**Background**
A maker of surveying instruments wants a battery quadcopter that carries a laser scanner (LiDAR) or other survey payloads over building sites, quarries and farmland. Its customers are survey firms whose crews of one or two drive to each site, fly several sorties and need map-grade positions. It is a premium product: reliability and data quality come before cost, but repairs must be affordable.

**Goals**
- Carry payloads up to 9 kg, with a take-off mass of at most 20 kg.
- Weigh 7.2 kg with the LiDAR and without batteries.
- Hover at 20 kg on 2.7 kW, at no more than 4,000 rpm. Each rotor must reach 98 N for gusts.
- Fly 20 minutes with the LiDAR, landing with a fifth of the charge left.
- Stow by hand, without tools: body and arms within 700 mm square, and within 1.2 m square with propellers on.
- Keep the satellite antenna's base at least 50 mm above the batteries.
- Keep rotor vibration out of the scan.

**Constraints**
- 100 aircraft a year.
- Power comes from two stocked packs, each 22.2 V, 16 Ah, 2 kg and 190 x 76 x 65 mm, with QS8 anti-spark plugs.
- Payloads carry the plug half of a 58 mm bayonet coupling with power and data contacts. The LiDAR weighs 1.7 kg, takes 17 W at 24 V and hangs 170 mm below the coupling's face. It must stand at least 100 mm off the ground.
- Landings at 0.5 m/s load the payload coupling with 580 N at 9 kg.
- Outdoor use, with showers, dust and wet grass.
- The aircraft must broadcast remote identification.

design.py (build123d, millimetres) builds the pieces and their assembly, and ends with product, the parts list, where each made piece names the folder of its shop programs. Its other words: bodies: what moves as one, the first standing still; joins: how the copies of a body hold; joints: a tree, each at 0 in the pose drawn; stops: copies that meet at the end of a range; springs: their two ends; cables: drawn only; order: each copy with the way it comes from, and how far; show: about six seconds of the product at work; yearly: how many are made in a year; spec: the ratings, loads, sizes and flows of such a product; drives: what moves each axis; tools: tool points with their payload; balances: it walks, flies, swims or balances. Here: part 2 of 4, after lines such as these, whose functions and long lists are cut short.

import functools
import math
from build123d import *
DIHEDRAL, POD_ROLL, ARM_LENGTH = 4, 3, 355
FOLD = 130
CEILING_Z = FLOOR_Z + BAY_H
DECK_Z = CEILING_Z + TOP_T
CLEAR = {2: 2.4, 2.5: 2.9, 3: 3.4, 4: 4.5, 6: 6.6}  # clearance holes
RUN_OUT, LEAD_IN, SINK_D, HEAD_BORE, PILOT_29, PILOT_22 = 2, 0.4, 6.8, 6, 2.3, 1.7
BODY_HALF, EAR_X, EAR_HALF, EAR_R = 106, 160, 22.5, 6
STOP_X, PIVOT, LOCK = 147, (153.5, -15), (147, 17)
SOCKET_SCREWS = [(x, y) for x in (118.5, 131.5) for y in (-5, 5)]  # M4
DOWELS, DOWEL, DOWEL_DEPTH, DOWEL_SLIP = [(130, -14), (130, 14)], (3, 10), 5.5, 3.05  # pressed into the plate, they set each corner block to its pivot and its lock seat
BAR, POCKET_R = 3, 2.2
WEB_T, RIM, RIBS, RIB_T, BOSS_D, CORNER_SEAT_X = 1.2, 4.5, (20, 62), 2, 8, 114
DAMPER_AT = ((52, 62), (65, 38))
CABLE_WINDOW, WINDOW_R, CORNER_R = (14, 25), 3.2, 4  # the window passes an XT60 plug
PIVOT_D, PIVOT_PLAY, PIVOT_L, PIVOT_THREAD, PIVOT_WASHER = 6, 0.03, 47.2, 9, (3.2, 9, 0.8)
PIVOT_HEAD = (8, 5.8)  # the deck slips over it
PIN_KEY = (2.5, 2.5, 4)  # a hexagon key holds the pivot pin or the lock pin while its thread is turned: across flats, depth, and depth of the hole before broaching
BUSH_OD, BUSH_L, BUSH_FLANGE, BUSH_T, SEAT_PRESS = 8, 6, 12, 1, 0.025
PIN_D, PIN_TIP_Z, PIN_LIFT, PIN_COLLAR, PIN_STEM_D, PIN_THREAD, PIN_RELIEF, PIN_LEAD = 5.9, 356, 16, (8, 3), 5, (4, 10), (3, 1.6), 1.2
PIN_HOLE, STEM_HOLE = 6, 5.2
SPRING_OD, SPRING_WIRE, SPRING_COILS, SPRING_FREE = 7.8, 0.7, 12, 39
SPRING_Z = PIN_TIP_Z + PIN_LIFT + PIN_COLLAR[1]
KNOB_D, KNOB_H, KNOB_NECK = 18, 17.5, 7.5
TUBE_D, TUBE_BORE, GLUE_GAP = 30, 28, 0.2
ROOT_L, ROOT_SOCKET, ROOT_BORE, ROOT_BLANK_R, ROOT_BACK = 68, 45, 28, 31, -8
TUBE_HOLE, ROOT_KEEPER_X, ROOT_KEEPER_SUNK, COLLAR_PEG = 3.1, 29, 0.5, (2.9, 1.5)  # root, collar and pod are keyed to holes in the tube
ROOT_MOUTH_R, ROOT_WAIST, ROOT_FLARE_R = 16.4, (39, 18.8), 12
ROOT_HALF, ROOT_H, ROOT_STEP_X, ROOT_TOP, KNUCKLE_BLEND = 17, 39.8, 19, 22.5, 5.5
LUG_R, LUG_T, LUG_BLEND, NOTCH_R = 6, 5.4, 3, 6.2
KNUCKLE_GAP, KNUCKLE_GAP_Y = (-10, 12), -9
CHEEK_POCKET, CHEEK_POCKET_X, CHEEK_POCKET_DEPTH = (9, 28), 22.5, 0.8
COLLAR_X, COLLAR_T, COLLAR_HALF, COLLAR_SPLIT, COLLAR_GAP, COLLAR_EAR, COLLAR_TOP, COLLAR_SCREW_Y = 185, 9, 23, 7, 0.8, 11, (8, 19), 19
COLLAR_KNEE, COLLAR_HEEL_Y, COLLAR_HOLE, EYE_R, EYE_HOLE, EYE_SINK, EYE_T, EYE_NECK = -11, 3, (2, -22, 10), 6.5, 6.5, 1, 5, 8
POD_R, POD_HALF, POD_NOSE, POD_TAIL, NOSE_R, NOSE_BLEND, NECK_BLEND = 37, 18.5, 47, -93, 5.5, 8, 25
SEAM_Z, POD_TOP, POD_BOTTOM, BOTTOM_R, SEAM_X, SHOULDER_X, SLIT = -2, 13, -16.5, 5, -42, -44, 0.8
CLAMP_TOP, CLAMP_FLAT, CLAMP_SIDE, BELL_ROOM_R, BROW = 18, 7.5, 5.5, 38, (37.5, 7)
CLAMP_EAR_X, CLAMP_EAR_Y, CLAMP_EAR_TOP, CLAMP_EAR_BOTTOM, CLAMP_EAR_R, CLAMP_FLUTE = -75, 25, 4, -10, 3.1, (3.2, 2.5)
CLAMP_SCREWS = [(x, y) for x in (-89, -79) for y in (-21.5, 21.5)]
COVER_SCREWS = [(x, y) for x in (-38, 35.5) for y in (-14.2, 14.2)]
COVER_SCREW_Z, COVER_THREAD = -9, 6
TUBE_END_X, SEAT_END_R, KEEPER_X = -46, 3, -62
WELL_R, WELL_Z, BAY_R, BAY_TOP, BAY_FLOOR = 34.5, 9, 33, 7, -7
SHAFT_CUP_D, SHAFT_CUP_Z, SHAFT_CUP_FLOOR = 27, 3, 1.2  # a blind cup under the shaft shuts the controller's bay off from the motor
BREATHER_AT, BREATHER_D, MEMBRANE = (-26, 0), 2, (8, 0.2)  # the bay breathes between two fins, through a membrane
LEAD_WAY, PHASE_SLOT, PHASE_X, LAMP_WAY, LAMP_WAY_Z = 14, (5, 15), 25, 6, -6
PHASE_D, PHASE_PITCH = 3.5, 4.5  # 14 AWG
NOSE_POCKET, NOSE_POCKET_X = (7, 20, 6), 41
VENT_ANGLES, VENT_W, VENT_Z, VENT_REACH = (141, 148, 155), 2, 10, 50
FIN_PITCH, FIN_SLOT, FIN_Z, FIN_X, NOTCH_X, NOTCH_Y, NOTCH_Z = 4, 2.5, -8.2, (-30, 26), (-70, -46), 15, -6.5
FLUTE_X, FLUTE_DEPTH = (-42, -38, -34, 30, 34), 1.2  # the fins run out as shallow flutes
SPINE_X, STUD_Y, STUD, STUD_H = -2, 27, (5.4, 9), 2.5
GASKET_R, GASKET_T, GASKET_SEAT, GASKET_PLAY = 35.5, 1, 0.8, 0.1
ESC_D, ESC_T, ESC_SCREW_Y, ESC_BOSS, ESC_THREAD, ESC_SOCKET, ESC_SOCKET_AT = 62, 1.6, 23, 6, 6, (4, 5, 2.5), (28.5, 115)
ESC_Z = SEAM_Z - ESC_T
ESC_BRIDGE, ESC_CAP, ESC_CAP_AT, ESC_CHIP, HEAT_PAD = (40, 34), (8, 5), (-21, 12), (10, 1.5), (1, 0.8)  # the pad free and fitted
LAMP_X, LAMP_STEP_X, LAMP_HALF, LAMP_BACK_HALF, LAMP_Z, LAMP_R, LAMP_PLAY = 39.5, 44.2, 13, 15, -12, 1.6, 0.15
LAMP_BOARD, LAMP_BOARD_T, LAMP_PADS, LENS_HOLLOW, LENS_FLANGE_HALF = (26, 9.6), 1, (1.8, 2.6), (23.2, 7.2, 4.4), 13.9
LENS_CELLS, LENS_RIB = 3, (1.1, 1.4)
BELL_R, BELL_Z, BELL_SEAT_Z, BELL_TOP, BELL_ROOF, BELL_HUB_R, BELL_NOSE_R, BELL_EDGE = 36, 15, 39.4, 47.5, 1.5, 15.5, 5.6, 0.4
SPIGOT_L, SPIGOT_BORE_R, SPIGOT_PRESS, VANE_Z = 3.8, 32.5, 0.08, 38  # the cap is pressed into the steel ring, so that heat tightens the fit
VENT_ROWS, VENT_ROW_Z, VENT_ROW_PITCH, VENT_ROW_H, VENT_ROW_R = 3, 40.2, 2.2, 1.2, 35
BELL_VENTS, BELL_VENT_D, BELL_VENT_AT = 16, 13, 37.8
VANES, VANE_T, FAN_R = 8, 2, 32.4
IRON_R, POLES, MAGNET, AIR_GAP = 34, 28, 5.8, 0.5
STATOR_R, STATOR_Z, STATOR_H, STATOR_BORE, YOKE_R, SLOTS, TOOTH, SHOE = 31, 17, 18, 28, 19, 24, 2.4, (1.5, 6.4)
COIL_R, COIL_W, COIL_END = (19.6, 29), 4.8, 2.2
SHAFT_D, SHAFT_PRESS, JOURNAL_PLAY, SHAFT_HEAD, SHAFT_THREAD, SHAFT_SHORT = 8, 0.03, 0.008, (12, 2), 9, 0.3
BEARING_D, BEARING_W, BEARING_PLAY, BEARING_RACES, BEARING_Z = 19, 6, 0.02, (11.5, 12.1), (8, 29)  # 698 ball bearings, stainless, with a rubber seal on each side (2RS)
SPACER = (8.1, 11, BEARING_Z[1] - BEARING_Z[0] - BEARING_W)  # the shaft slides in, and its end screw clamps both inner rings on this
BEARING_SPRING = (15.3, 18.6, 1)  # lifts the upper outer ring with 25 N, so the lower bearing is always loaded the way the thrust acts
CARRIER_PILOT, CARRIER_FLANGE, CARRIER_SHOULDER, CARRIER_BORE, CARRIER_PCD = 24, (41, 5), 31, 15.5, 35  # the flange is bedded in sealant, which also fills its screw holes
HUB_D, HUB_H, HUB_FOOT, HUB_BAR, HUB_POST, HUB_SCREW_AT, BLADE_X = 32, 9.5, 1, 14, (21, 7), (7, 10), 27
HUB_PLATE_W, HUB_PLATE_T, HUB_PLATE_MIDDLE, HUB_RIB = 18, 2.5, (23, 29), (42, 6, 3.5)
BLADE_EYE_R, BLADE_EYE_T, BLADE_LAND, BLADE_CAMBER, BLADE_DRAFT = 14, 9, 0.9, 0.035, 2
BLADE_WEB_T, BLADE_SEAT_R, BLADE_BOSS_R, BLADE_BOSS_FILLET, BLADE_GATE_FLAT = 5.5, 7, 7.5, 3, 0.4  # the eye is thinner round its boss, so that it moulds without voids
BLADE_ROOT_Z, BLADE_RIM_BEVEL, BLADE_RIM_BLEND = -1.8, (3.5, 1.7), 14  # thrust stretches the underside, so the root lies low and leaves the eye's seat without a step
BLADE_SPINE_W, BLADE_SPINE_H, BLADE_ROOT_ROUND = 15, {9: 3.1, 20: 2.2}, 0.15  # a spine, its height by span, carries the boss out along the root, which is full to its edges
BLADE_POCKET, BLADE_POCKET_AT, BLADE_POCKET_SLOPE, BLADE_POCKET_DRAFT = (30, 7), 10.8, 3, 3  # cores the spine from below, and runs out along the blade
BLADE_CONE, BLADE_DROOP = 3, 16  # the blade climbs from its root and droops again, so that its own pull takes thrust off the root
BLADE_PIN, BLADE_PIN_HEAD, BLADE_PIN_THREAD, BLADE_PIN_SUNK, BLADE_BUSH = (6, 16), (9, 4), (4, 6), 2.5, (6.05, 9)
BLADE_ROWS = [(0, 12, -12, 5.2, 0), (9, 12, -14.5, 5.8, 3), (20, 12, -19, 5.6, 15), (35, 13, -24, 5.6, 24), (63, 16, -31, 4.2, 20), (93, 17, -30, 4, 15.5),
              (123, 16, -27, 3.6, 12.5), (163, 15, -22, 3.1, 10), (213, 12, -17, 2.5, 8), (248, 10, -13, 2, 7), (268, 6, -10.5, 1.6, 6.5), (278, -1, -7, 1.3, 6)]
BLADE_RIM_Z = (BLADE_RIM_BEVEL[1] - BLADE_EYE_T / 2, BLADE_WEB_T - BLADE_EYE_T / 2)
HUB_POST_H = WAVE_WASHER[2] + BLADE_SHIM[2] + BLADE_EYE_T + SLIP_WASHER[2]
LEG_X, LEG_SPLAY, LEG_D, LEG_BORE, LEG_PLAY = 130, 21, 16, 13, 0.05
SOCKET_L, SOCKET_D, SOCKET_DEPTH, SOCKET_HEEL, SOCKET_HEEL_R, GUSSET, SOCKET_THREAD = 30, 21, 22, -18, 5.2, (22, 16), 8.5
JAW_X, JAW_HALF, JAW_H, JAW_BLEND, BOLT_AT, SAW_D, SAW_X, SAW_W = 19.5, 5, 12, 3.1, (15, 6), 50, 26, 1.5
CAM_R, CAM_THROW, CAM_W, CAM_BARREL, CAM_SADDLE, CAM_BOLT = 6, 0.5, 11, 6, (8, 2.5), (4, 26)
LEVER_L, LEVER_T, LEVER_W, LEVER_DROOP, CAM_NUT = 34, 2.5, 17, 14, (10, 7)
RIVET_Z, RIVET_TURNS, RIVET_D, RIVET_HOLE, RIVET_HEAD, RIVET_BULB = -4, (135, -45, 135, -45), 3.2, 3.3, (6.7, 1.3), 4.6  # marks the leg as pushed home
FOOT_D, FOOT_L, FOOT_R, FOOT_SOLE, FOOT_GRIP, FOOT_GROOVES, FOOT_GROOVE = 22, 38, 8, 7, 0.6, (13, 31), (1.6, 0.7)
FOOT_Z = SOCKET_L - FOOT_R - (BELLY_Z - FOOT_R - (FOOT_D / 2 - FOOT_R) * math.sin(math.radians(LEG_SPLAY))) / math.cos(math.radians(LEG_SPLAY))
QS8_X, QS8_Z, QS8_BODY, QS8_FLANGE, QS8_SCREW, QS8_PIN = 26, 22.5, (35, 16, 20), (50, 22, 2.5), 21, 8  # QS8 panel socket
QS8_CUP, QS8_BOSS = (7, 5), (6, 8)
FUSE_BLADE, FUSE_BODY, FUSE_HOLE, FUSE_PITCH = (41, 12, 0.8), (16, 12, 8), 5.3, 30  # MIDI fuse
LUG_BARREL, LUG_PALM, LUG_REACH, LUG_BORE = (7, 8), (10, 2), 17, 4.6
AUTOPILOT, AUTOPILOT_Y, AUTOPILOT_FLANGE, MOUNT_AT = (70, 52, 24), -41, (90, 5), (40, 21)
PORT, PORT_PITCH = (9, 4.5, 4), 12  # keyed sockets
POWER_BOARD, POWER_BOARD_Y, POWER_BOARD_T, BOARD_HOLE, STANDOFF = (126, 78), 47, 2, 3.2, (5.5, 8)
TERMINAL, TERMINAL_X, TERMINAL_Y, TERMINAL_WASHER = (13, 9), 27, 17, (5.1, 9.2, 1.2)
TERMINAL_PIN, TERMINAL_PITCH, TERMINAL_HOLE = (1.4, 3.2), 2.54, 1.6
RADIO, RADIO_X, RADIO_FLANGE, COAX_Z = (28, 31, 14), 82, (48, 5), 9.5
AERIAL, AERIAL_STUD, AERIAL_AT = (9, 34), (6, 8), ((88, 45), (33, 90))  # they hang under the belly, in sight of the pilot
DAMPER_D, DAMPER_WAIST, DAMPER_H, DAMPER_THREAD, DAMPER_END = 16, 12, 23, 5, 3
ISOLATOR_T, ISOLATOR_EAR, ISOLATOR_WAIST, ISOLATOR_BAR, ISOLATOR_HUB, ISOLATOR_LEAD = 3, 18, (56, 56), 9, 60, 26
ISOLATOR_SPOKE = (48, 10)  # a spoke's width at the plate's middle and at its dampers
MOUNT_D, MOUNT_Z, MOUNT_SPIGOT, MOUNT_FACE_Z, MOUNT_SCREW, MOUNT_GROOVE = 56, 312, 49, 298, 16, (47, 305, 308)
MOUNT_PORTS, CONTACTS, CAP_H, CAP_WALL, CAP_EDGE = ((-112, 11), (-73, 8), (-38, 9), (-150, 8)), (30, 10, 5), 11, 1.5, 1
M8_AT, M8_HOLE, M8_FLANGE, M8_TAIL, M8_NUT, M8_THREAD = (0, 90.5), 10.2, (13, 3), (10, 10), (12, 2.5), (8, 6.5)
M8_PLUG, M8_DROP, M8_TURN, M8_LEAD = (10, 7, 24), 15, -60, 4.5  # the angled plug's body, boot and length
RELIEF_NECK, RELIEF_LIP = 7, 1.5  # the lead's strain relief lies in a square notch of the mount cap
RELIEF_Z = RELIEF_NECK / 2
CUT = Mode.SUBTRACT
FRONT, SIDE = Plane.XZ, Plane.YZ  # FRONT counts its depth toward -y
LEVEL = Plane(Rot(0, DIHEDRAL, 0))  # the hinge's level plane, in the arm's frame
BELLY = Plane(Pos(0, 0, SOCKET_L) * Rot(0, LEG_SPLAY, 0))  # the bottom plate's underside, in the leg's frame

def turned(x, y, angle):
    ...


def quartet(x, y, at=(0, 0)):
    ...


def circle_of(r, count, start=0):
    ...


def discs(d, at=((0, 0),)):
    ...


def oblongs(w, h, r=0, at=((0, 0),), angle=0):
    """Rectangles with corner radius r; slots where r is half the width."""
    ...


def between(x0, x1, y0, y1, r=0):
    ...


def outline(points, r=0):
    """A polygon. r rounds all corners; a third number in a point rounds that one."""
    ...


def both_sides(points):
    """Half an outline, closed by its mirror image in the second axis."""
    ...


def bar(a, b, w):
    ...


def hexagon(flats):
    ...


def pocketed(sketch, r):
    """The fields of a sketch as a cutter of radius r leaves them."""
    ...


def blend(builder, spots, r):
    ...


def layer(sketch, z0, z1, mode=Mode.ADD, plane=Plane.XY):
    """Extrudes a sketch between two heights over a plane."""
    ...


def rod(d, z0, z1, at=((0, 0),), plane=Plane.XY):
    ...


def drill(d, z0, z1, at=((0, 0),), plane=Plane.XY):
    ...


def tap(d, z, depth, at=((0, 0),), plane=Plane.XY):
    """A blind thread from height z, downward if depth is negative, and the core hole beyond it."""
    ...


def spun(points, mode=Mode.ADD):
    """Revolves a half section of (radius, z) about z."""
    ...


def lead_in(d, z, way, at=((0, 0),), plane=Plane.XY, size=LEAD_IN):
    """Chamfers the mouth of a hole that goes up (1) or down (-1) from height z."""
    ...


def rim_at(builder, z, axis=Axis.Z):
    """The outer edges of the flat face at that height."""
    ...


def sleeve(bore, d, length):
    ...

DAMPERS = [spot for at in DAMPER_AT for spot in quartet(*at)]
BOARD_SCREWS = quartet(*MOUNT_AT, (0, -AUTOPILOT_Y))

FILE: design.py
def make_autopilot():
    with BuildPart() as p:
        layer(oblongs(AUTOPILOT_FLANGE[0], AUTOPILOT[1], 3), 0, AUTOPILOT_FLANGE[1])
        layer(oblongs(*AUTOPILOT[:2], 3), 0, AUTOPILOT[2])
        layer(oblongs(2, AUTOPILOT[1], 0, [(5 * k, 0) for k in range(-5, 6)]), AUTOPILOT[2] - 4, AUTOPILOT[2], CUT)
        for way in (-1, 1):  # five sockets at each end, and three at each side
            for plane, half, row in ((FRONT, AUTOPILOT[1] / 2, range(-2, 3)), (SIDE, AUTOPILOT[0] / 2, range(-1, 2))):
                layer(oblongs(*PORT[:2], 0, [(PORT_PITCH * k, AUTOPILOT[2] / 2) for k in row]), way * (half - PORT[2]), way * half, CUT, plane)
        drill(3, 0, AUTOPILOT_FLANGE[1], quartet(*MOUNT_AT))
    return p.part


def make_radio():
    with BuildPart() as p:
        layer(oblongs(RADIO[0], RADIO_FLANGE[0], 3), 0, RADIO_FLANGE[1])
        layer(oblongs(*RADIO[:2], 2), 0, RADIO[2])
        layer(oblongs(*PORT[:2], 0, [(0, -PORT_PITCH / 2), (0, PORT_PITCH / 2)]), RADIO[2] - PORT[2], RADIO[2], CUT)
        drill(3, 0, RADIO_FLANGE[1], [(0, -RIBS[0]), (0, RIBS[0])])
    return p.part


def make_aerial():
    """Its shoulder lies on z = 0, and its stud points up."""
    r, (stud, length) = AERIAL[0] / 2, AERIAL_STUD
    with BuildPart() as p:
        spun([(0, -AERIAL[1]), (r - 1, -AERIAL[1], 2), (r, -6), (r + 1, -6), (r + 1, 0), (stud / 2, 0), (stud / 2, length), (0, length)])
    return p.part


# Three terminals stand on the power board: the packs' plus with one end of the fuse, the fuse's other end, and the packs' minus.
TERMINALS = [(x, TERMINAL_Y) for x in (-TERMINAL_X, FUSE_PITCH - TERMINAL_X, TERMINAL_X)]
TERMINAL_PINS = [(i * TERMINAL_PITCH, j * TERMINAL_PITCH) for i in range(-2, 3) for j in range(-2, 3) if 2 in (abs(i), abs(j))]


def make_power_board():
    with BuildPart() as p:
        layer(oblongs(*POWER_BOARD, 3), 0, POWER_BOARD_T)
        drill(BOARD_HOLE, 0, POWER_BOARD_T, [(x, y - POWER_BOARD_Y) for x, y in BOARD_SCREWS])
        drill(TERMINAL_HOLE, 0, POWER_BOARD_T, [(x + dx, y + dy - POWER_BOARD_Y) for x, y in TERMINALS for dx, dy in TERMINAL_PINS])
    return p.part


def make_board_standoff():
    with BuildPart() as p:
        with BuildSketch():
            RegularPolygon(STANDOFF[0] / 2, 6, major_radius=False)
        extrude(amount=STANDOFF[1])
        drill(3, 0, STANDOFF[1])
    return p.part


def make_battery_socket():
    with BuildPart() as p:
        layer(oblongs(*QS8_FLANGE[:2], 4), 0, QS8_FLANGE[2])
        layer(oblongs(*QS8_BODY[:2], 2), -QS8_BODY[2], 0)
        layer(oblongs(QS8_BODY[0] - 3, QS8_BODY[1] - 3, 2), -12, QS8_FLANGE[2], CUT)
        rod(QS8_CUP[0], -QS8_BODY[2] - QS8_CUP[1], 0, [(-QS8_PIN, 0), (QS8_PIN, 0)])
        drill(CLEAR[3], 0, QS8_FLANGE[2], [(-QS8_SCREW, 0), (QS8_SCREW, 0)])
    return p.part


def make_power_terminal():
    with BuildPart() as p:
        layer(oblongs(TERMINAL[0], TERMINAL[0]), 0, TERMINAL[1])
        rod(TERMINAL_PIN[0], -TERMINAL_PIN[1], 0, TERMINAL_PINS)
        drill(5, 0, TERMINAL[1])
    return p.part


def make_pack_lug():
    """The palm lies on z = 0, with its hole on the z axis. The barrel points to +y."""
    (d, length), (wide, thick) = LUG_BARREL, LUG_PALM
    with BuildPart() as p:
        rod(wide, 0, thick)
        layer(between(-d / 2, d / 2, 0, LUG_REACH - length), 0, thick)
        rod(d, -LUG_REACH, length + 1 - LUG_REACH, [(0, d / 2)], FRONT)
        drill(LUG_BORE, -LUG_REACH, length - LUG_REACH, [(0, d / 2)], FRONT)
        drill(FUSE_HOLE, 0, thick)
    return p.part


def make_pack_fuse():
    with BuildPart() as p:
        layer(oblongs(*FUSE_BLADE[:2], 2), 0, FUSE_BLADE[2])
        layer(oblongs(*FUSE_BODY[:2], 1), -FUSE_BODY[2] / 2, FUSE_BODY[2] / 2)
        drill(FUSE_HOLE, 0, FUSE_BLADE[2], [(-FUSE_PITCH / 2, 0), (FUSE_PITCH / 2, 0)])
    return p.part


def make_belly_socket():
    """Its flange lies under z = 0."""
    with BuildPart() as p:
        layer(hexagon(M8_FLANGE[0]), -M8_FLANGE[1], 0)
        rod(M8_TAIL[0], 0, M8_TAIL[1])
        drill(M8_THREAD[0], -M8_FLANGE[1], M8_THREAD[1] + 1 - M8_FLANGE[1])
    return p.part


def make_belly_plug():
    """In the socket's frame. The lead leaves toward +x."""
    (d, boot, length), face = M8_PLUG, -M8_FLANGE[1]
    with BuildPart() as p:
        spun([(0, -M8_DROP - d / 2), (d / 2, -M8_DROP - d / 2, 2), (d / 2, face), (M8_THREAD[0] / 2, face), (M8_THREAD[0] / 2, face + M8_THREAD[1]), (0, face + M8_THREAD[1])])
        with Locations(SIDE.location * Pos(0, -M8_DROP)):
            Cone(d / 2 - 0.5, boot / 2, length, align=(Align.CENTER, Align.CENTER, Align.MIN))
    return p.part


# ---------------------------------------------------------------- Hinge, lock and arm
ARM_PIVOT, ARM_LOCK = (PIVOT[0] - STOP_X, PIVOT[1]), (LOCK[0] - STOP_X, LOCK[1])
# The stow eye lies where the fold brings it under the lock pin of the next corner clockwise.
EYE = tuple(a + b for a, b in zip(ARM_PIVOT, turned(LOCK[1] - PIVOT[0], -LOCK[0] - PIVOT[1], FOLD)))
TUBE_X = ROOT_L - ROOT_SOCKET
TUBE_L = ARM_LENGTH + TUBE_END_X - TUBE_X


def root_flare():
    """The turned outline of the arm root, (radius, x), from its mouth to its back."""
    (x, r), cone = ROOT_WAIST, math.atan2(ROOT_WAIST[1] - ROOT_MOUTH_R, ROOT_L - ROOT_WAIST[0])
    reach = ROOT_FLARE_R * math.tan(math.pi / 4 - cone / 2)
    shoulder = x - reach * math.cos(cone)
    return [(ROOT_MOUTH_R, ROOT_L), (r + reach * math.sin(cone), shoulder, ROOT_FLARE_R), (ROOT_BLANK_R, shoulder), (ROOT_BLANK_R, ROOT_BACK)]


@functools.cache
def root_blank():
    seat = (TUBE_D + GLUE_GAP) / 2
    with BuildPart() as p:
        half = [*root_flare(), (ROOT_BORE / 2, ROOT_BACK), (ROOT_BORE / 2, TUBE_X), (seat, TUBE_X), (seat, ROOT_L - LEAD_IN), (seat + LEAD_IN, ROOT_L)]
        revolve(outline([(q[1], q[0], *q[2:]) for q in half]).faces(), Axis.X)
    return p.part


def make_arm_root():
    low, high, (px, py) = -ROOT_H / 2, ROOT_H / 2, ARM_PIVOT
    with BuildSketch() as plan:
        add(outline([(0, py), (px, py), (px, -ROOT_HALF), (2 * ROOT_L, -ROOT_HALF), (2 * ROOT_L, ROOT_HALF), (0, ROOT_HALF)]))
        add(discs(2 * px, [ARM_PIVOT]))
        blend(plan, [(2 * px, -ROOT_HALF)], KNUCKLE_BLEND)
        add(discs(2 * LUG_R, [ARM_LOCK]))
        blend(plan, [(0, ARM_LOCK[1] - LUG_R), (LUG_R, ROOT_HALF)], LUG_BLEND)
    with BuildPart() as p:
        add(root_blank())
        layer(plan.sketch, low, ROOT_TOP, Mode.INTERSECT, LEVEL)
        layer(between(ROOT_BACK, ROOT_STEP_X, -ROOT_BLANK_R, ROOT_BLANK_R), high, ROOT_BLANK_R, CUT, LEVEL)  # passes under the top plate's ear
        for room in (between(ROOT_BACK, 0, 0, ROOT_BLANK_R), between(0, ROOT_STEP_X, ROOT_HALF, ROOT_BLANK_R), discs(2 * NOTCH_R, [ARM_LOCK])):
            layer(room, low + LUG_T, ROOT_BLANK_R, CUT, LEVEL)  # leaves the lock lug
        flank = Plane(LEVEL.location * FRONT.location)
        layer(between(ROOT_BACK, ROOT_STEP_X - 2, *KNUCKLE_GAP, CORNER_R), -KNUCKLE_GAP_Y, ROOT_BLANK_R, CUT, flank)
        for way in (-1, 1):
            layer(oblongs(*CHEEK_POCKET, POCKET_R, [(CHEEK_POCKET_X + 1, 1)]), way * (ROOT_HALF - CHEEK_POCKET_DEPTH), way * ROOT_BLANK_R, CUT, flank)
        drill(BUSH_OD, low, high, [ARM_PIVOT], LEVEL)
        drill(PIN_HOLE, low, low + LUG_T, [ARM_LOCK], LEVEL)
        drill(3, low, 0, [(ROOT_KEEPER_X, 0)], LEVEL)
        lead_in(BUSH_OD, low, 1, [ARM_PIVOT], LEVEL)
        lead_in(BUSH_OD, high, -1, [ARM_PIVOT], LEVEL)
    return p.part


def make_pivot_bush():
    with BuildPart() as p:
        r, bore = BUSH_OD / 2, PIVOT_D / 2 + 0.01
        spun([(bore, BUSH_T - BUSH_L), (r - 0.3, BUSH_T - BUSH_L), (r, BUSH_T - BUSH_L + 0.5), (r, 0), (BUSH_FLANGE / 2, 0), (BUSH_FLANGE / 2, BUSH_T), (bore, BUSH_T)])
    return p.part


def pivot_pin_profile():
    r, head, top = (PIVOT_D - PIVOT_PLAY) / 2, (PIVOT_HEAD[0] - PIVOT_PLAY) / 2, PIVOT_L + PIVOT_HEAD[1]
    return [(0, 0), (r - 0.4, 0), (r, 0.4), (r, PIVOT_L), (head, PIVOT_L), (head, top - 0.4), (head - 0.4, top), (0, top)]


def key_socket(z, way):
    """A hexagon socket that goes up (1) or down (-1) from height z."""
    flats, deep, drilled = PIN_KEY
    drill(flats - 0.1, z, z + way * drilled)
    layer(hexagon(flats), z, z + way * deep, CUT)


def make_pivot_pin():
    with BuildPart() as p:
        spun(pivot_pin_profile())
        tap(3, 0, PIVOT_THREAD)
        key_socket(PIVOT_L + PIVOT_HEAD[1], -1)
    return p.part


def shoulder_screw(d, length, head, thread):
    """The shoulder's end lies on z = 0, and the thread points down."""
    with BuildPart() as p:
        spun([(0, -thread[1]), (thread[0] / 2 - 0.4, -thread[1]), (thread[0] / 2, 0.4 - thread[1]), (thread[0] / 2, 0), (d / 2 - 0.015, 0), (d / 2 - 0.015, length),
              (head[0] / 2, length), (head[0] / 2, length + head[1], 0.4), (0, length + head[1])])
        with BuildSketch(Plane.XY.offset(length + head[1])):
            RegularPolygon(d / 4, 6, major_radius=False)
        extrude(amount=-2, mode=CUT)
    return p.part


def lock_pin_profile():
    r, stem, top = PIN_D / 2, PIN_STEM_D / 2, DECK_Z - PIN_TIP_Z
    collar, lifted, end = PIN_LIFT + PIN_COLLAR[1], CEILING_Z - PIN_LIFT - PIN_TIP_Z, top + PIN_THREAD[1]
    return [(0, 0), (r - PIN_LEAD / 2, 0), (r, PIN_LEAD), (r, PIN_LIFT), (PIN_COLLAR[0] / 2, PIN_LIFT), (PIN_COLLAR[0] / 2, collar), (r, collar), (r, lifted), (stem, lifted), (stem, top),
            (PIN_RELIEF[0] / 2, top), (PIN_RELIEF[0] / 2, top + PIN_RELIEF[1]), (PIN_THREAD[0] / 2, top + PIN_RELIEF[1]), (PIN_THREAD[0] / 2, end - 0.5), (PIN_THREAD[0] / 2 - 0.5, end), (0, end)]


def make_lock_pin():
    with BuildPart() as p:
        spun(lock_pin_profile())
        key_socket(0, 1)
    return p.part


def make_dowel():
    with BuildPart() as p:
        rod(DOWEL[0], 0, DOWEL[1])
        chamfer(p.edges().filter_by(GeomType.CIRCLE), 0.3)
    return p.part


def make_lock_spring():
    return sleeve(SPRING_OD - 2 * SPRING_WIRE, SPRING_OD, CEILING_Z - SPRING_Z)


def make_lock_knob():
    with BuildPart() as p:
        with Locations((0, 0, KNOB_H)):
            Sphere(KNOB_D / 2)
        rod(KNOB_NECK, 0, KNOB_H)
        drill(PIN_THREAD[0], 0, PIN_THREAD[1] + 2)
    return p.part


def make_arm_tube():
    """The holes for root and collar go through both walls. One pod hole is rolled each way, so the tube is turned over for a rotor of the other hand."""
    with BuildPart() as p:
        rod(TUBE_D, 0, TUBE_L, plane=SIDE)
        drill(TUBE_BORE, 0, TUBE_L, plane=SIDE)
        drill(TUBE_HOLE, -TUBE_D, TUBE_D, [(COLLAR_X - TUBE_X, 0)])
        for over in (0, 180):
            drill(TUBE_HOLE, -TUBE_D, 0, [(ROOT_KEEPER_X, 0)], Plane(Rot(over, 0, 0) * Pos(-TUBE_X, 0, 0) * LEVEL.location))
        for roll in (POD_ROLL, 180 - POD_ROLL):
            drill(TUBE_HOLE, 0, TUBE_D, [(TUBE_L + KEEPER_X - TUBE_END_X, 0)], Plane(Rot(roll, 0, 0)))
    return p.part


COLLAR_SCREWS = [(COLLAR_X, -COLLAR_SCREW_Y), (COLLAR_X, COLLAR_SCREW_Y)]

def make_stow_collar():
    x0, x1, low = COLLAR_X - COLLAR_T / 2, COLLAR_X + COLLAR_T / 2, 0.3 - ROOT_H / 2
    heel = LEVEL.from_local_coords((COLLAR_X / math.cos(math.radians(DIHEDRAL)), 0, low)).Z
    with BuildPart() as p:
        layer(outline([(-COLLAR_HALF, COLLAR_SPLIT), (-COLLAR_HALF, heel - 0.5, 1), (COLLAR_HEEL_Y, heel - 0.5, 2), (COLLAR_HALF, COLLAR_KNEE, 2), (COLLAR_HALF, COLLAR_SPLIT)]), x0, x1, plane=SIDE)
        layer(bar((COLLAR_X + 3, EYE_NECK / 2 + 1 - COLLAR_HALF), EYE, EYE_NECK), low, low + EYE_T, plane=LEVEL)
        rod(2 * EYE_R, low, low + EYE_T, [EYE], LEVEL)
        drill(EYE_HOLE, low, low + EYE_T, [EYE], LEVEL)
        lead_in(EYE_HOLE, low + EYE_T, -1, [EYE], LEVEL, EYE_SINK)
        layer(bar((0, 0), (0, TUBE_D), TUBE_D), x0, x1, CUT, SIDE)
        rod(COLLAR_PEG[0], -TUBE_D / 2 - 1, COLLAR_PEG[1] - TUBE_D / 2, [(COLLAR_X, 0)])
        drill(COLLAR_HOLE[0], -COLLAR_HALF, -COLLAR_HOLE[2], [(COLLAR_X, COLLAR_HOLE[1])], FRONT)
        drill(PILOT_29, COLLAR_SPLIT - 11, COLLAR_SPLIT, COLLAR_SCREWS)
    return p.part


def make_collar_cap():
    split = COLLAR_SPLIT + COLLAR_GAP
    with BuildPart() as p:
        layer(outline(both_sides([(COLLAR_HALF, split), (COLLAR_HALF, COLLAR_EAR), (TUBE_D / 2 + 0.8, COLLAR_EAR), (*COLLAR_TOP, 2)])), COLLAR_X - COLLAR_T / 2, COLLAR_X + COLLAR_T / 2, plane=SIDE)
        drill(TUBE_D, 0, ARM_LENGTH, plane=SIDE)
        drill(CLEAR[3], split, COLLAR_EAR, COLLAR_SCREWS)
    return p.part


# ---------------------------------------------------------------- Pod
CARRIER_SCREWS = circle_of(CARRIER_PCD / 2, 4, 45)
ESC_SCREWS = [(SPINE_X, -ESC_SCREW_Y), (SPINE_X, ESC_SCREW_Y)]
HUB_SCREWS = quartet(*HUB_SCREW_AT)
BLADE_PIVOTS = [(BLADE_X, 0), (-BLADE_X, 0)]
FIN_SLOTS = [x for x in range(FIN_X[0], FIN_X[1] + 1, FIN_PITCH) if x != SPINE_X]
FIN_NOTCHES = list(range(NOTCH_X[0], NOTCH_X[1] + 1, FIN_PITCH))
PHASES = [(PHASE_X, k * PHASE_PITCH) for k in (-1, 0, 1)]
CLAMP_FLUTES = [((CLAMP_SCREWS[0][0] + CLAMP_SCREWS[-1][0]) / 2, way * CLAMP_EAR_Y) for way in (-1, 1)]


@functools.cache
def pod_outline():
    waist = math.sqrt(POD_R ** 2 - POD_HALF ** 2)
    with BuildSketch() as s:
        add(outline([(POD_TAIL, -POD_HALF), (POD_NOSE, -POD_HALF, NOSE_R), (POD_NOSE, POD_HALF, NOSE_R), (POD_TAIL, POD_HALF)]))
        Circle(POD_R)
        blend(s, [(waist, -POD_HALF), (waist, POD_HALF)], NOSE_BLEND)
        blend(s, [(-waist, -POD_HALF), (-waist, POD_HALF)], NECK_BLEND)
    return s.sketch


def clamp_ears():
    r, back = CLAMP_EAR_R, CLAMP_EAR_X + 2 * CLAMP_EAR_R
    half = [(POD_TAIL, CLAMP_EAR_Y, r), (CLAMP_EAR_X, CLAMP_EAR_Y, r), (CLAMP_EAR_X, POD_HALF, r), (back, POD_HALF)]
    return outline([*half, *[(q[0], -q[1], *q[2:]) for q in half[::-1]]]) - oblongs(CLAMP_FLUTE[0], 2 * CLAMP_FLUTE[1], CLAMP_FLUTE[0], CLAMP_FLUTES)


def fin_roots():
    """Where each notch and flute in the cover's flank ends: (x, y)."""
    def flank(x):
        return (pod_outline() & between(x - 0.1, x + 0.1, 0, POD_R)).bounding_box().max.Y
    return [(x, NOTCH_Y) for x in FIN_NOTCHES], [(x, round(flank(x) - FLUTE_DEPTH, 1)) for x in FLUTE_X]


def tube_seat():
    """Cuts the seat of the arm tube, with the round end that the cutter leaves."""
    revolve(outline([(POD_TAIL - 1, 0), (SEAM_X, 0), (SEAM_X, TUBE_D / 2, SEAT_END_R), (POD_TAIL - 1, TUBE_D / 2)]).faces(), Axis.X, mode=CUT)


def make_pod_housing():
    with BuildPart() as p:
        layer(pod_outline() & between(SHOULDER_X, POD_NOSE, -POD_R, POD_R), SEAM_Z, POD_TOP)
        layer(outline(both_sides([(POD_HALF, 0), (POD_HALF, CLAMP_SIDE), (CLAMP_FLAT, CLAMP_TOP)])), POD_TAIL, -BAY_R, plane=SIDE)
        layer(clamp_ears(), 0, CLAMP_EAR_TOP)
        layer(between(POD_TAIL, SEAM_X, -POD_R, POD_R), SEAM_Z, 0, CUT)
        drill(2 * BELL_ROOM_R, POD_TOP, CLAMP_TOP)
        layer(outline([(BROW[0], POD_TOP), (POD_NOSE, BROW[1]), (POD_NOSE, POD_TOP)]), -POD_R, POD_R, CUT, FRONT)
        tube_seat()
        drill(2 * WELL_R, WELL_Z, POD_TOP)
        drill(2 * BAY_R, SEAM_Z, BAY_TOP)
        rod(ESC_BOSS, SEAM_Z, BAY_TOP, ESC_SCREWS)  # the controller is fixed and wired in the motor's half, with the cover off
        layer(between(SEAM_X - 2, 0, -LEAD_WAY / 2, LEAD_WAY / 2), SEAM_Z, BAY_TOP, CUT)
        rod(SHAFT_CUP_D, SHAFT_CUP_Z, BAY_TOP)
        layer(oblongs(*PHASE_SLOT, PHASE_SLOT[0], [(PHASE_X, 0)]), BAY_TOP, WELL_Z, CUT)
        for angle in VENT_ANGLES:
            for way in (-1, 1):
                layer(bar(turned(BAY_R - 1, 0, way * angle), turned(VENT_REACH, 0, way * angle), VENT_W), VENT_Z, POD_TOP, CUT)
        layer(oblongs(*NOSE_POCKET[:2], POCKET_R, [(NOSE_POCKET_X, 0)]), SEAM_Z, NOSE_POCKET[2], CUT)
        drill(CARRIER_PILOT, SHAFT_CUP_Z + SHAFT_CUP_FLOOR, WELL_Z)
        lead_in(CARRIER_PILOT, WELL_Z, -1)
        drill(CLEAR[3], BAY_TOP, WELL_Z, CARRIER_SCREWS)
        drill(CLEAR[3], 0, CLAMP_EAR_TOP, CLAMP_SCREWS)
        drill(3, 0, CLAMP_TOP, [(KEEPER_X, 0)])
        tap(3, SEAM_Z, COVER_THREAD, COVER_SCREWS)
        tap(2.5, SEAM_Z, ESC_THREAD, ESC_SCREWS)
    return p.part


def lamp_outline(back, front, flange_half, r=0, play=0):
    half = [(back, flange_half, r), (LAMP_STEP_X - play, flange_half, r), (LAMP_STEP_X - play, LAMP_HALF - play), (front, LAMP_HALF - play)]
    return outline([*half, *[(q[0], -q[1], *q[2:]) for q in half[::-1]]])


@functools.cache
def pod_cover_blank():
    """The cover before its fins are slotted."""
    with BuildPart() as p:
        layer(pod_outline(), POD_BOTTOM, -SLIT)
        fillet([e for e in rim_at(p, POD_BOTTOM) if e.center().X > POD_TAIL + 1], BOTTOM_R)
        layer(clamp_ears(), CLAMP_EAR_BOTTOM, -SLIT)
        layer(between(SEAM_X - 0.3, POD_NOSE, -POD_R, POD_R), SEAM_Z, 0, CUT)
        layer(oblongs(*STUD, 1.5, [(SPINE_X, -STUD_Y), (SPINE_X, STUD_Y)]), POD_BOTTOM - STUD_H, POD_BOTTOM)
        tube_seat()
        drill(2 * BAY_R, BAY_FLOOR, 0)
        drill(2 * GASKET_R, SEAM_Z - GASKET_SEAT, 0)
        layer(lamp_outline(LAMP_X, POD_NOSE + 1, LAMP_BACK_HALF, LAMP_R), LAMP_Z, 0, CUT)
        layer(between(BAY_R - 1, LAMP_X + 1, -LAMP_WAY / 2, LAMP_WAY / 2), LAMP_WAY_Z, 0, CUT)
        drill(3, CLAMP_EAR_BOTTOM, 0, CLAMP_SCREWS)
        drill(CLEAR[3], POD_BOTTOM, 0, COVER_SCREWS)
        drill(HEAD_BORE, POD_BOTTOM, COVER_SCREW_Z, COVER_SCREWS)
        drill(BREATHER_D, FIN_Z - 1, BAY_FLOOR, [BREATHER_AT])
    return p.part


def make_pod_cover():
    with BuildPart() as p:
        add(pod_cover_blank())
        layer(oblongs(FIN_SLOT, 3 * POD_R, 0, [(x, 0) for x in FIN_SLOTS]), POD_BOTTOM, FIN_Z, CUT)
        for roots, top in zip(fin_roots(), (NOTCH_Z, FIN_Z)):
            layer(oblongs(FIN_SLOT, 2 * FIN_PITCH, FIN_SLOT, [(x, way * (y + FIN_PITCH)) for x, y in roots for way in (-1, 1)]), POD_BOTTOM, top, CUT)
    return p.part


def make_pod_gasket():
    return sleeve(2 * (BAY_R - 0.5), 2 * (GASKET_R - GASKET_PLAY), GASKET_T)


# Silicone sealant fills the three lead ways, which would otherwise let water past the gasket
def make_phase_seal():
    with BuildPart() as p:
        layer(oblongs(*PHASE_SLOT, PHASE_SLOT[0], [(PHASE_X, 0)]), BAY_TOP, WELL_Z)
    return p.part


def way_seal(x, width, z0, z1):
    with BuildPart() as p:
        layer(between(0, x, -width / 2, width / 2), z0, z1)
        drill(2 * BAY_R, z0, z1)
    return p.part


def heat_pad(size):
    with BuildPart() as p:
        layer(oblongs(*size, 2), 0, HEAT_PAD[0])
    return p.part


def make_vent_membrane():
    with BuildPart() as p:
        rod(MEMBRANE[0], 0, MEMBRANE[1])
    return p.part


def make_speed_controller():
    top = ESC_Z + ESC_T
    with BuildPart() as p:
        rod(ESC_D, ESC_Z, top)
        layer(oblongs(*ESC_BRIDGE, 2), BAY_FLOOR + HEAT_PAD[1], ESC_Z)  # the bridge gives its heat through a pad to the finned floor
        rod(ESC_CAP[0], top, top + ESC_CAP[1], [(ESC_CAP_AT[0], way * ESC_CAP_AT[1]) for way in (-1, 1)])
        layer(oblongs(ESC_CHIP[0], ESC_CHIP[0], 0, [(0, -ESC_CHIP[0]), (0, ESC_CHIP[0])]), top, top + ESC_CHIP[1])
        layer(oblongs(*ESC_SOCKET[:2], 0, [turned(ESC_SOCKET_AT[0], 0, ESC_SOCKET_AT[1])], ESC_SOCKET_AT[1]), ESC_Z - ESC_SOCKET[2], ESC_Z)  # for the lamp's plug
        drill(CLEAR[2.5], ESC_Z, top, ESC_SCREWS)
        drill(PHASE_D + 0.1, ESC_Z, top, PHASES)  # the phase leads come through, are soldered on the open side, and the joints are coated
    return p.part


LAMP_MID_Z = (LAMP_Z + SEAM_Z) / 2
LAMP_BOARD_X = LAMP_X + LAMP_PLAY
LENS_X = LAMP_BOARD_X + LAMP_BOARD_T


def make_lamp_lens():
    (long, high, deep), (rib_t, rib_h) = LENS_HOLLOW, LENS_RIB
    pitch = (long + rib_t) / LENS_CELLS
    with BuildPart() as p:
        layer(lamp_outline(LENS_X, POD_NOSE, LENS_FLANGE_HALF, play=LAMP_PLAY), LAMP_Z + LAMP_PLAY, SEAM_Z - LAMP_PLAY)
        layer(oblongs(long, high, LAMP_R, [(0, LAMP_MID_Z)]), LENS_X, LENS_X + deep - rib_h, CUT, SIDE)
        layer(oblongs(pitch - rib_t, high, LAMP_R, [((k - (LENS_CELLS - 1) / 2) * pitch, LAMP_MID_Z) for k in range(LENS_CELLS)]), LENS_X, LENS_X + deep, CUT, SIDE)
    return p.part


def make_lamp_board():
    with BuildPart() as p:
        layer(oblongs(*LAMP_BOARD), 0, LAMP_BOARD_T)
    return p.part


# ---------------------------------------------------------------- Motor and propeller
STATOR_TOP, SHAFT_END = STATOR_Z + STATOR_H, BEARING_Z[0] + SHAFT_SHORT


def carrier_profile():
    """Half section, (radius, z): the outside from the bottom up, and the bore from the top down."""
    pilot, flange, seat, race = CARRIER_PILOT / 2 - 0.02, CARRIER_FLANGE[0] / 2, STATOR_BORE / 2 - 0.02, (BEARING_D + BEARING_PLAY) / 2
    flange_top, step, ledge = WELL_Z + CARRIER_FLANGE[1], BEARING_Z[0] + BEARING_W, BEARING_Z[1] - BEARING_SPRING[2]
    outside = [(pilot - 0.4, BAY_TOP), (pilot, BAY_TOP + 0.4), (pilot, WELL_Z), (flange, WELL_Z), (flange, flange_top), (CARRIER_SHOULDER / 2, flange_top), (CARRIER_SHOULDER / 2, STATOR_Z),
               (seat, STATOR_Z), (seat, STATOR_TOP - 0.5), (seat - 0.5, STATOR_TOP)]
    inside = [(race + 0.4, STATOR_TOP), (race, STATOR_TOP - 0.4), (race, ledge), (CARRIER_BORE / 2, ledge), (CARRIER_BORE / 2, step), (race, step), (race, BAY_TOP + 0.4), (race + 0.4, BAY_TOP)]
    return outside, inside


def make_stator_carrier():
    with BuildPart() as p:
        spun(sum(carrier_profile(), []))
        drill(3, WELL_Z, WELL_Z + CARRIER_FLANGE[1], CARRIER_SCREWS)
    return p.part


def make_stator_core():
    with BuildSketch() as s:
        Circle(YOKE_R)
        with PolarLocations((YOKE_R + STATOR_R) / 2 - 1, SLOTS):
            Rectangle(STATOR_R - YOKE_R, TOOTH)
        with PolarLocations(STATOR_R, SLOTS):
            Rectangle(2 * SHOE[0], SHOE[1])
        Circle(STATOR_R, mode=Mode.INTERSECT)
        Circle(STATOR_BORE / 2, mode=CUT)
    with BuildPart() as p:
        layer(s.sketch, STATOR_Z, STATOR_TOP)
        lead_in(STATOR_BORE, STATOR_Z, 1)
    return p.part


def make_stator_winding():
    middle = (0, STATOR_Z + STATOR_H / 2)
    with BuildPart() as coil:
        layer(oblongs(COIL_W, STATOR_H + 2 * COIL_END, 2, [middle]), *COIL_R, plane=SIDE)
        layer(oblongs(TOOTH, STATOR_H, 0, [middle]), *COIL_R, CUT, SIDE)
    with BuildPart() as p:
        rod(2 * COIL_R[1] - 2, STATOR_Z - COIL_END - 0.5, STATOR_Z - COIL_END + 0.7)  # the ring of links between the coils
        drill(2 * COIL_R[1] - 8, 0, STATOR_Z)
        with PolarLocations(0, SLOTS):
            add(coil.part)
    return p.part


def make_magnet_rotor():
    inner = STATOR_R + AIR_GAP
    with BuildPart() as p:
        spun([(IRON_R, BELL_Z), (BELL_R - 0.6, BELL_Z), (BELL_R, BELL_Z + 0.6), (BELL_R, BELL_SEAT_Z - 0.2), (BELL_R - 0.2, BELL_SEAT_Z), (IRON_R, BELL_SEAT_Z)])
        with BuildSketch(Plane.XY.offset(STATOR_Z)):
            with PolarLocations((inner + IRON_R + 0.2) / 2, POLES):
                Rectangle(IRON_R + 0.2 - inner, MAGNET)
        extrude(amount=STATOR_H)
    return p.part


VENT_GROOVES = [VENT_ROW_Z + k * VENT_ROW_PITCH for k in range(VENT_ROWS)]


def spigot_profile():
    r, end = IRON_R + SPIGOT_PRESS / 2, BELL_SEAT_Z - SPIGOT_L
    return [(r - 1, STATOR_TOP), (r - LEAD_IN, end), (r, end + LEAD_IN), (r, BELL_SEAT_Z), (BELL_R, BELL_SEAT_Z)]


@functools.cache
def bell_blank():
    """The bell's top as it leaves the lathe, without its vent grooves."""
    with BuildPart() as p:
        spun([(0, STATOR_TOP), *spigot_profile(), (BELL_R, BELL_TOP - BELL_EDGE), (BELL_R - BELL_EDGE, BELL_TOP), (0, BELL_TOP)])
    return p.part


@functools.cache
def bell_inside():
    with BuildSketch() as fan:
        Circle(FAN_R)
        Circle(BELL_HUB_R, mode=CUT)
        with PolarLocations(FAN_R / 2, VANES):
            Rectangle(FAN_R + 2, VANE_T, mode=CUT)
    with BuildPart() as p:
        add(bell_blank())
        end = BELL_SEAT_Z - SPIGOT_L
        spun([(BELL_NOSE_R, STATOR_TOP), (BELL_R, STATOR_TOP), (BELL_R, end), (SPIGOT_BORE_R, end), (SPIGOT_BORE_R, VANE_Z), (BELL_NOSE_R, VANE_Z)], CUT)
        layer(pocketed(fan.sketch, POCKET_R), VANE_Z, BELL_TOP - BELL_ROOF, CUT)  # the vanes pump air up through the stator
        drill(SHAFT_D, STATOR_TOP, BELL_TOP)
        lead_in(SHAFT_D, BELL_TOP, -1)
        drill(3, VANE_Z, BELL_TOP, HUB_SCREWS)
    return p.part


def make_bell_cap():
    with BuildPart() as p:
        add(bell_inside())
        for z in VENT_GROOVES:
            spun([(VENT_ROW_R, z), (BELL_R + 1, z), (BELL_R + 1, z + VENT_ROW_H), (VENT_ROW_R, z + VENT_ROW_H)], CUT)
            drill(BELL_VENT_D, z, z + VENT_ROW_H, circle_of(BELL_VENT_AT, BELL_VENTS, 180 / BELL_VENTS))
    return p.part


def shaft_profile():
    r, press, head, top = (SHAFT_D - JOURNAL_PLAY) / 2, (SHAFT_D + SHAFT_PRESS) / 2, SHAFT_HEAD[0] / 2 - 0.02, BELL_TOP + SHAFT_HEAD[1]
    return [(0, SHAFT_END), (r - 0.4, SHAFT_END), (r, SHAFT_END + 0.4), (r, STATOR_TOP), (press, STATOR_TOP + 0.5), (press, BELL_TOP), (head, BELL_TOP), (head, top - 0.4), (head - 0.4, top), (0, top)]


def make_motor_shaft():
    with BuildPart() as p:
        spun(shaft_profile())
        tap(4, SHAFT_END, SHAFT_THREAD)
    return p.part


def make_bearing_spacer():
    return sleeve(*SPACER)


def make_propeller_hub():
    with BuildSketch() as plan:
        Circle(HUB_D / 2)
        add(bar(*BLADE_PIVOTS, HUB_BAR))
        blend(plan, quartet(HUB_D / 2 - 2, HUB_BAR / 2), 5)
    with BuildPart() as p:
        rod(HUB_D, 0, HUB_FOOT)
        layer(plan.sketch, HUB_FOOT, HUB_H)
        layer(oblongs(*HUB_POST, HUB_POST[1], [(0, -HUB_SCREW_AT[1]), (0, HUB_SCREW_AT[1])]), HUB_H, HUB_H + HUB_POST_H)
        drill(SHAFT_HEAD[0], 0, HUB_H)
        lead_in(SHAFT_HEAD[0], 0, 1)
        drill(CLEAR[3], 0, HUB_H + HUB_POST_H, HUB_SCREWS)
        drill(BLADE_PIN_THREAD[0], 0, HUB_H, BLADE_PIVOTS)
        drill(BLADE_PIN[0], HUB_H - BLADE_PIN_SUNK, HUB_H, BLADE_PIVOTS)
        lead_in(BLADE_PIN[0], HUB_H, -1, BLADE_PIVOTS)
    return p.part


def make_hub_plate():
    with BuildSketch() as plan:
        add(oblongs(*HUB_PLATE_MIDDLE, 2.4))
        add(bar(*BLADE_PIVOTS, HUB_PLATE_W))
        blend(plan, quartet(HUB_PLATE_MIDDLE[0] / 2, HUB_PLATE_W / 2), 3)
    with BuildPart() as p:
        layer(plan.sketch, 0, HUB_PLATE_T)
        layer(oblongs(*HUB_RIB[:2], HUB_RIB[1]), HUB_PLATE_T, HUB_PLATE_T + HUB_RIB[2])
        drill(CLEAR[3], 0, HUB_PLATE_T, HUB_SCREWS)
        drill(BLADE_PIN[0], 0, HUB_PLATE_T, BLADE_PIVOTS)
    return p.part


def blade_lines(row):
    """Points of a blade section from its leading to its trailing edge: (y, height of the mean line, thickness above it, thickness below it)."""
    span, lead, trail, thick, angle = row
    chord, foil = lead - trail, min(span / BLADE_ROWS[3][0], 1) ** 2  # the root turns into the aerofoil: 0 in the eye, 1 where the root ends
    rise = BLADE_ROOT_Z + span * math.tan(math.radians(BLADE_CONE)) - BLADE_DROOP * (span / BLADE_ROWS[-1][0]) ** 2
    points = []
    for c in (0, 0.06, 0.18, 0.35, 0.55, 0.78, 1):
        y, arch = lead - c * chord, 4 * c * (1 - c)
        fullness = foil * 2.6 * math.sqrt(c) * (1 - c) + (1 - foil) * arch**BLADE_ROOT_ROUND
        half = (BLADE_LAND + (thick - BLADE_LAND) * fullness) / 2
        spine = BLADE_SPINE_H.get(span, 0) * max(1 - (2 * y / BLADE_SPINE_W) ** 2, 0)
        points.append((y, rise + y * math.tan(math.radians(angle)) + foil * BLADE_CAMBER * chord * arch, half + spine, half))
    return points


def blade_pocket():
    """The room of the pocket under the spine."""
    with BuildPart() as p:
        extrude(bar((0, 0), (BLADE_POCKET[0], 0), BLADE_POCKET[1]), amount=-BLADE_EYE_T, taper=-BLADE_POCKET_DRAFT)
        fillet(rim_at(p, 0), 0.45 * BLADE_POCKET[1])
    return Pos(BLADE_POCKET_AT, 0, 0) * Rot(0, BLADE_POCKET_SLOPE, 0) * p.part


@functools.cache
def make_blade_ccw():
    sections, pocket = [], blade_pocket()
    for row in BLADE_ROWS:
        upper = [Vector(row[0], y, z + above) for y, z, above, _ in blade_lines(row)]
        lower = [Vector(row[0], y, z - below) for y, z, _, below in blade_lines(row)]
        skins = [Edge.make_spline(points, parameters=list(range(len(points)))) for points in (upper, lower[::-1])]
        sections.append(Face(Wire([skins[0], Edge.make_line(upper[-1], lower[-1]), skins[1], Edge.make_line(lower[0], upper[0])])))
    half, draft = BLADE_EYE_T / 2, math.tan(math.radians(BLADE_DRAFT))
    under, web = BLADE_RIM_Z
    rim = [(BLADE_EYE_R - abs(z - BLADE_ROOT_Z) * draft, z) for z in (under, BLADE_ROOT_Z, web)]
    with BuildPart() as p:
        loft(sections)
        spun([(0, -half), (BLADE_EYE_R - BLADE_RIM_BEVEL[0], -half, BLADE_RIM_BLEND), *rim, (BLADE_BOSS_R, web, BLADE_BOSS_FILLET), (BLADE_SEAT_R, half), (0, half)])
        fillet([e for e in p.edges(Select.NEW) if e.bounding_box().min.Z > web - 0.01 and e.geom_type == GeomType.BSPLINE], BLADE_BOSS_FILLET)  # where the root meets the eye's top
        layer(between(-BLADE_EYE_R - 1, BLADE_GATE_FLAT - BLADE_EYE_R, -BLADE_EYE_R, BLADE_EYE_R), -half, half, CUT)
        drill(BLADE_BUSH[1], -half, half)
        add(pocket, mode=CUT)
    return p.part


def make_blade_bush():
    with BuildPart() as p:
        rod(BLADE_BUSH[1], -BLADE_EYE_T / 2, BLADE_EYE_T / 2)
        drill(BLADE_BUSH[0], -BLADE_EYE_T / 2, BLADE_EYE_T / 2)
    return p.part


def make_blade_cw():
    with BuildPart() as p:
        add(make_blade_ccw().mirror(Plane.XZ))
    return p.part


# ---------------------------------------------------------------- Leg
SOCKET_HOLES = [(x - LEG_X, y) for x, y in SOCKET_SCREWS]
CAM_Y = -JAW_HALF - CAM_SADDLE[1] - CAM_R - CAM_THROW
LEG_Z = FOOT_Z + FOOT_SOLE


@functools.cache
def leg_socket_blank():
    """The socket before it is slit."""
    r = SOCKET_D / 2
    with BuildSketch() as plan:
        Circle(r)
        add(outline([(0, -JAW_HALF), (JAW_X, -JAW_HALF), (JAW_X, JAW_HALF), (0, JAW_HALF)]))
        blend(plan, [(r - 1, -JAW_HALF), (r - 1, JAW_HALF)], JAW_BLEND)
    with BuildPart() as p:
        layer(outline([(0, -r), (0, r), (SOCKET_HEEL, r, SOCKET_HEEL_R), (SOCKET_HEEL, -r, SOCKET_HEEL_R)]), GUSSET[1], 2 * SOCKET_L)
        layer(outline([(SOCKET_HEEL, GUSSET[0]), (-r, GUSSET[1]), (-r, 0), (SOCKET_HEEL, 0)]), -r, r, CUT, FRONT)
        layer(plan.sketch, 0, 2 * SOCKET_L)
        layer(outline([(JAW_X + 1, JAW_H), (r + 1, JAW_H, JAW_BLEND), (r + 1, 3 * SOCKET_L), (JAW_X + 1, 3 * SOCKET_L)]), -r, r, CUT, FRONT)
        split(bisect_by=BELLY, keep=Keep.BOTTOM)
        drill(LEG_D + LEG_PLAY, 0, SOCKET_DEPTH)
        lead_in(LEG_D + LEG_PLAY, 0, 1)
        drill(CLEAR[4], -r, r, [BOLT_AT], FRONT)
        tap(4, 0, -SOCKET_THREAD, SOCKET_HOLES[:2], BELLY)
        drill(4, -SOCKET_THREAD - 2, 0, SOCKET_HOLES[2:], BELLY)
    return p.part


def make_leg_socket():
    with BuildPart() as p:
        add(leg_socket_blank())
        drill(SAW_D, -SAW_W / 2, SAW_W / 2, [(SAW_X, 0)], FRONT)
    return p.part


def make_cam_bolt():
    """Barrel, bolt and saddle washer of the leg's quick clamp. z is the barrel's axis."""
    jaw = CAM_Y + JAW_HALF
    with BuildPart() as p:
        rod(CAM_BARREL, -CAM_W / 2, CAM_W / 2)
        rod(CAM_BOLT[0], -CAM_BOLT[1], 0, plane=FRONT)
        rod(CAM_SADDLE[0], jaw, jaw + CAM_SADDLE[1], plane=FRONT)
    return p.part


def make_cam_lever():
    with BuildPart() as p:
        back = LEVER_T - CAM_R + CAM_THROW
        rod(2 * CAM_R, -CAM_W / 2, CAM_W / 2, [(0, CAM_THROW)])
        layer(outline([(0, back - LEVER_T), (0, back), (-LEVER_L / 2, back + 2, 30), (-LEVER_L, back + 8), (-LEVER_L - 1, back + 8 - LEVER_T), (-LEVER_L / 2, back + 2 - LEVER_T, 30)]), -LEVER_W / 2, LEVER_W / 2)
        layer(outline([(CAM_R + 1, -CAM_W / 2), (CAM_R + 1, CAM_W / 2), (-CAM_R - 4, CAM_W / 2), (-LEVER_L, LEVER_W / 2, 5), (-LEVER_L, -LEVER_W / 2, 5), (-CAM_R - 4, -CAM_W / 2)]), -LEVER_L, LEVER_L, Mode.INTERSECT, FRONT)
        layer(between(-CAM_R - 1, CAM_R + 1, -CAM_BOLT[0] / 2 - 0.3, CAM_R + 1), -CAM_BOLT[0] / 2 - 0.2, CAM_BOLT[0] / 2 + 0.2, CUT)
        drill(CAM_BARREL + 0.05, -CAM_W, CAM_W)
    return p.part


def make_leg_tube():
    with BuildPart() as p:
        rod(LEG_D, LEG_Z, SOCKET_DEPTH)
        drill(LEG_BORE, LEG_Z, SOCKET_DEPTH)
        drill(RIVET_HOLE, 0, LEG_D, [(0, RIVET_Z)], SIDE)
    return p.part


def make_leg_rivet():
    r, (head, crown), grip = RIVET_D / 2, RIVET_HEAD, (LEG_D - LEG_BORE) / 2 + 0.2
    with BuildPart() as p:
        spun([(0, 0.4), (1, 0.4), (1, crown), (head / 3, 0.8 * crown), (head / 2, 0.45), (head / 2, 0), (r, 0), (r, -grip), (RIVET_BULB / 2, -grip - 0.3), (RIVET_BULB / 2, -grip - r), (r, -grip - RIVET_D), (0, -grip - RIVET_D)])
    return p.part


def make_cam_nut():
    with BuildPart() as p:
        rod(CAM_NUT[0], 0, CAM_NUT[1])
        drill(0.8, 1.5, CAM_NUT[1], circle_of(CAM_NUT[0] / 2, 18))
        drill(CAM_BOLT[0], 0, CAM_NUT[1])
    return p.part


def make_foot():
    r, bore, (wide, deep) = FOOT_D / 2, (LEG_D - FOOT_GRIP) / 2, FOOT_GROOVE
    grooves = [q for z in FOOT_GROOVES for q in ((r, z - wide / 2), (r - deep, z - wide / 4), (r - deep, z + wide / 4), (r, z + wide / 2))]
    with BuildPart() as p:
        spun([(0, 0), (r, 0, FOOT_R), *grooves, (r, FOOT_L, 1), (bore, FOOT_L), (bore, FOOT_SOLE, 0.5), (0, FOOT_SOLE)])
    return p.part


# ---------------------------------------------------------------- Payload mount and LiDAR
MOUNT_SCREWS = quartet(MOUNT_SCREW, MOUNT_SCREW)

def make_damper():
    r, neck, mid = DAMPER_D / 2, DAMPER_WAIST / 2, DAMPER_H / 2
    with BuildPart() as p:
        spun([(0, 0), (r - 1, 0), (r - 1, 1.5), (r, DAMPER_END, 2), (r, mid, 2), (neck, mid + DAMPER_END), (neck, DAMPER_H - DAMPER_END), (r, DAMPER_H - DAMPER_END), (r, DAMPER_H), (0, DAMPER_H)])
        rod(3, DAMPER_H, DAMPER_H + DAMPER_THREAD)
        drill(3, 0, DAMPER_THREAD + 1)
    return p.part


def make_isolator_plate():
    (x0, y0), (x1, y1) = DAMPER_AT
    ring = [(0, ISOLATOR_WAIST[1]), (x0, y0), (x1, y1), (ISOLATOR_WAIST[0], 0)]
    reach, (root, tip) = Vector(x0 + x1, y0 + y1) / 2, ISOLATOR_SPOKE
    spoke = [(0, -root / 2), (reach.length, -tip / 2), (reach.length, tip / 2), (0, root / 2)]
    with BuildSketch() as quarter:
        for a, b in zip(ring, ring[1:]):
            add(bar(a, b, ISOLATOR_BAR))
        add(outline([turned(*corner, math.degrees(math.atan2(reach.Y, reach.X))) for corner in spoke]))
        add(discs(ISOLATOR_EAR, DAMPER_AT))
        add(between(0, BODY_HALF, 0, BODY_HALF), mode=Mode.INTERSECT)
        mirror(about=Plane.YZ)
        mirror(about=Plane.XZ)
        Circle(ISOLATOR_HUB / 2)
    face = quarter.face()
    with BuildPart() as p:
        layer(Face(face.outer_wire().offset_2d(CORNER_R).offset_2d(-CORNER_R)), 0, ISOLATOR_T)
        layer(pocketed(Sketch([Face(w) for w in face.inner_wires()]), CORNER_R), 0, ISOLATOR_T, CUT)
        drill(CLEAR[3], 0, ISOLATOR_T, DAMPERS + MOUNT_SCREWS)
        drill(ISOLATOR_LEAD, 0, ISOLATOR_T)
    return p.part


def make_mount_cap():
    with BuildPart() as p:
        rod(MOUNT_D, 0, CAP_H)
        chamfer(rim_at(p, CAP_H), CAP_EDGE)
        layer(pocketed(discs(MOUNT_D - 2 * CAP_WALL) - discs(BOSS_D, MOUNT_SCREWS), CORNER_R - 0.5), 0, CAP_H - CAP_WALL, CUT)
        drill(CLEAR[3], 0, CAP_H, MOUNT_SCREWS)
        layer(between(-RELIEF_NECK / 2, RELIEF_NECK / 2, 0, MOUNT_D), 0, RELIEF_NECK, CUT)
    return p.part


def make_strain_relief():
    """Moulded on the payload lead, with a lip on each side of the cap's wall."""
    inner, outer, half = MOUNT_D / 2 - CAP_WALL, MOUNT_D / 2, RELIEF_NECK / 2
    with BuildPart() as p:
        layer(between(-half - RELIEF_LIP, half + RELIEF_LIP, inner - RELIEF_LIP - 0.5, outer + RELIEF_LIP, 0.5), 0, RELIEF_NECK + RELIEF_LIP)
        layer(discs(2 * outer) - discs(2 * inner), 0, CAP_H, CUT)
        layer(between(-half, half, inner - RELIEF_LIP, outer + RELIEF_LIP), 0, RELIEF_NECK)
        drill(M8_LEAD, -MOUNT_D, 0, [(0, RELIEF_Z)], FRONT)
    return p.part
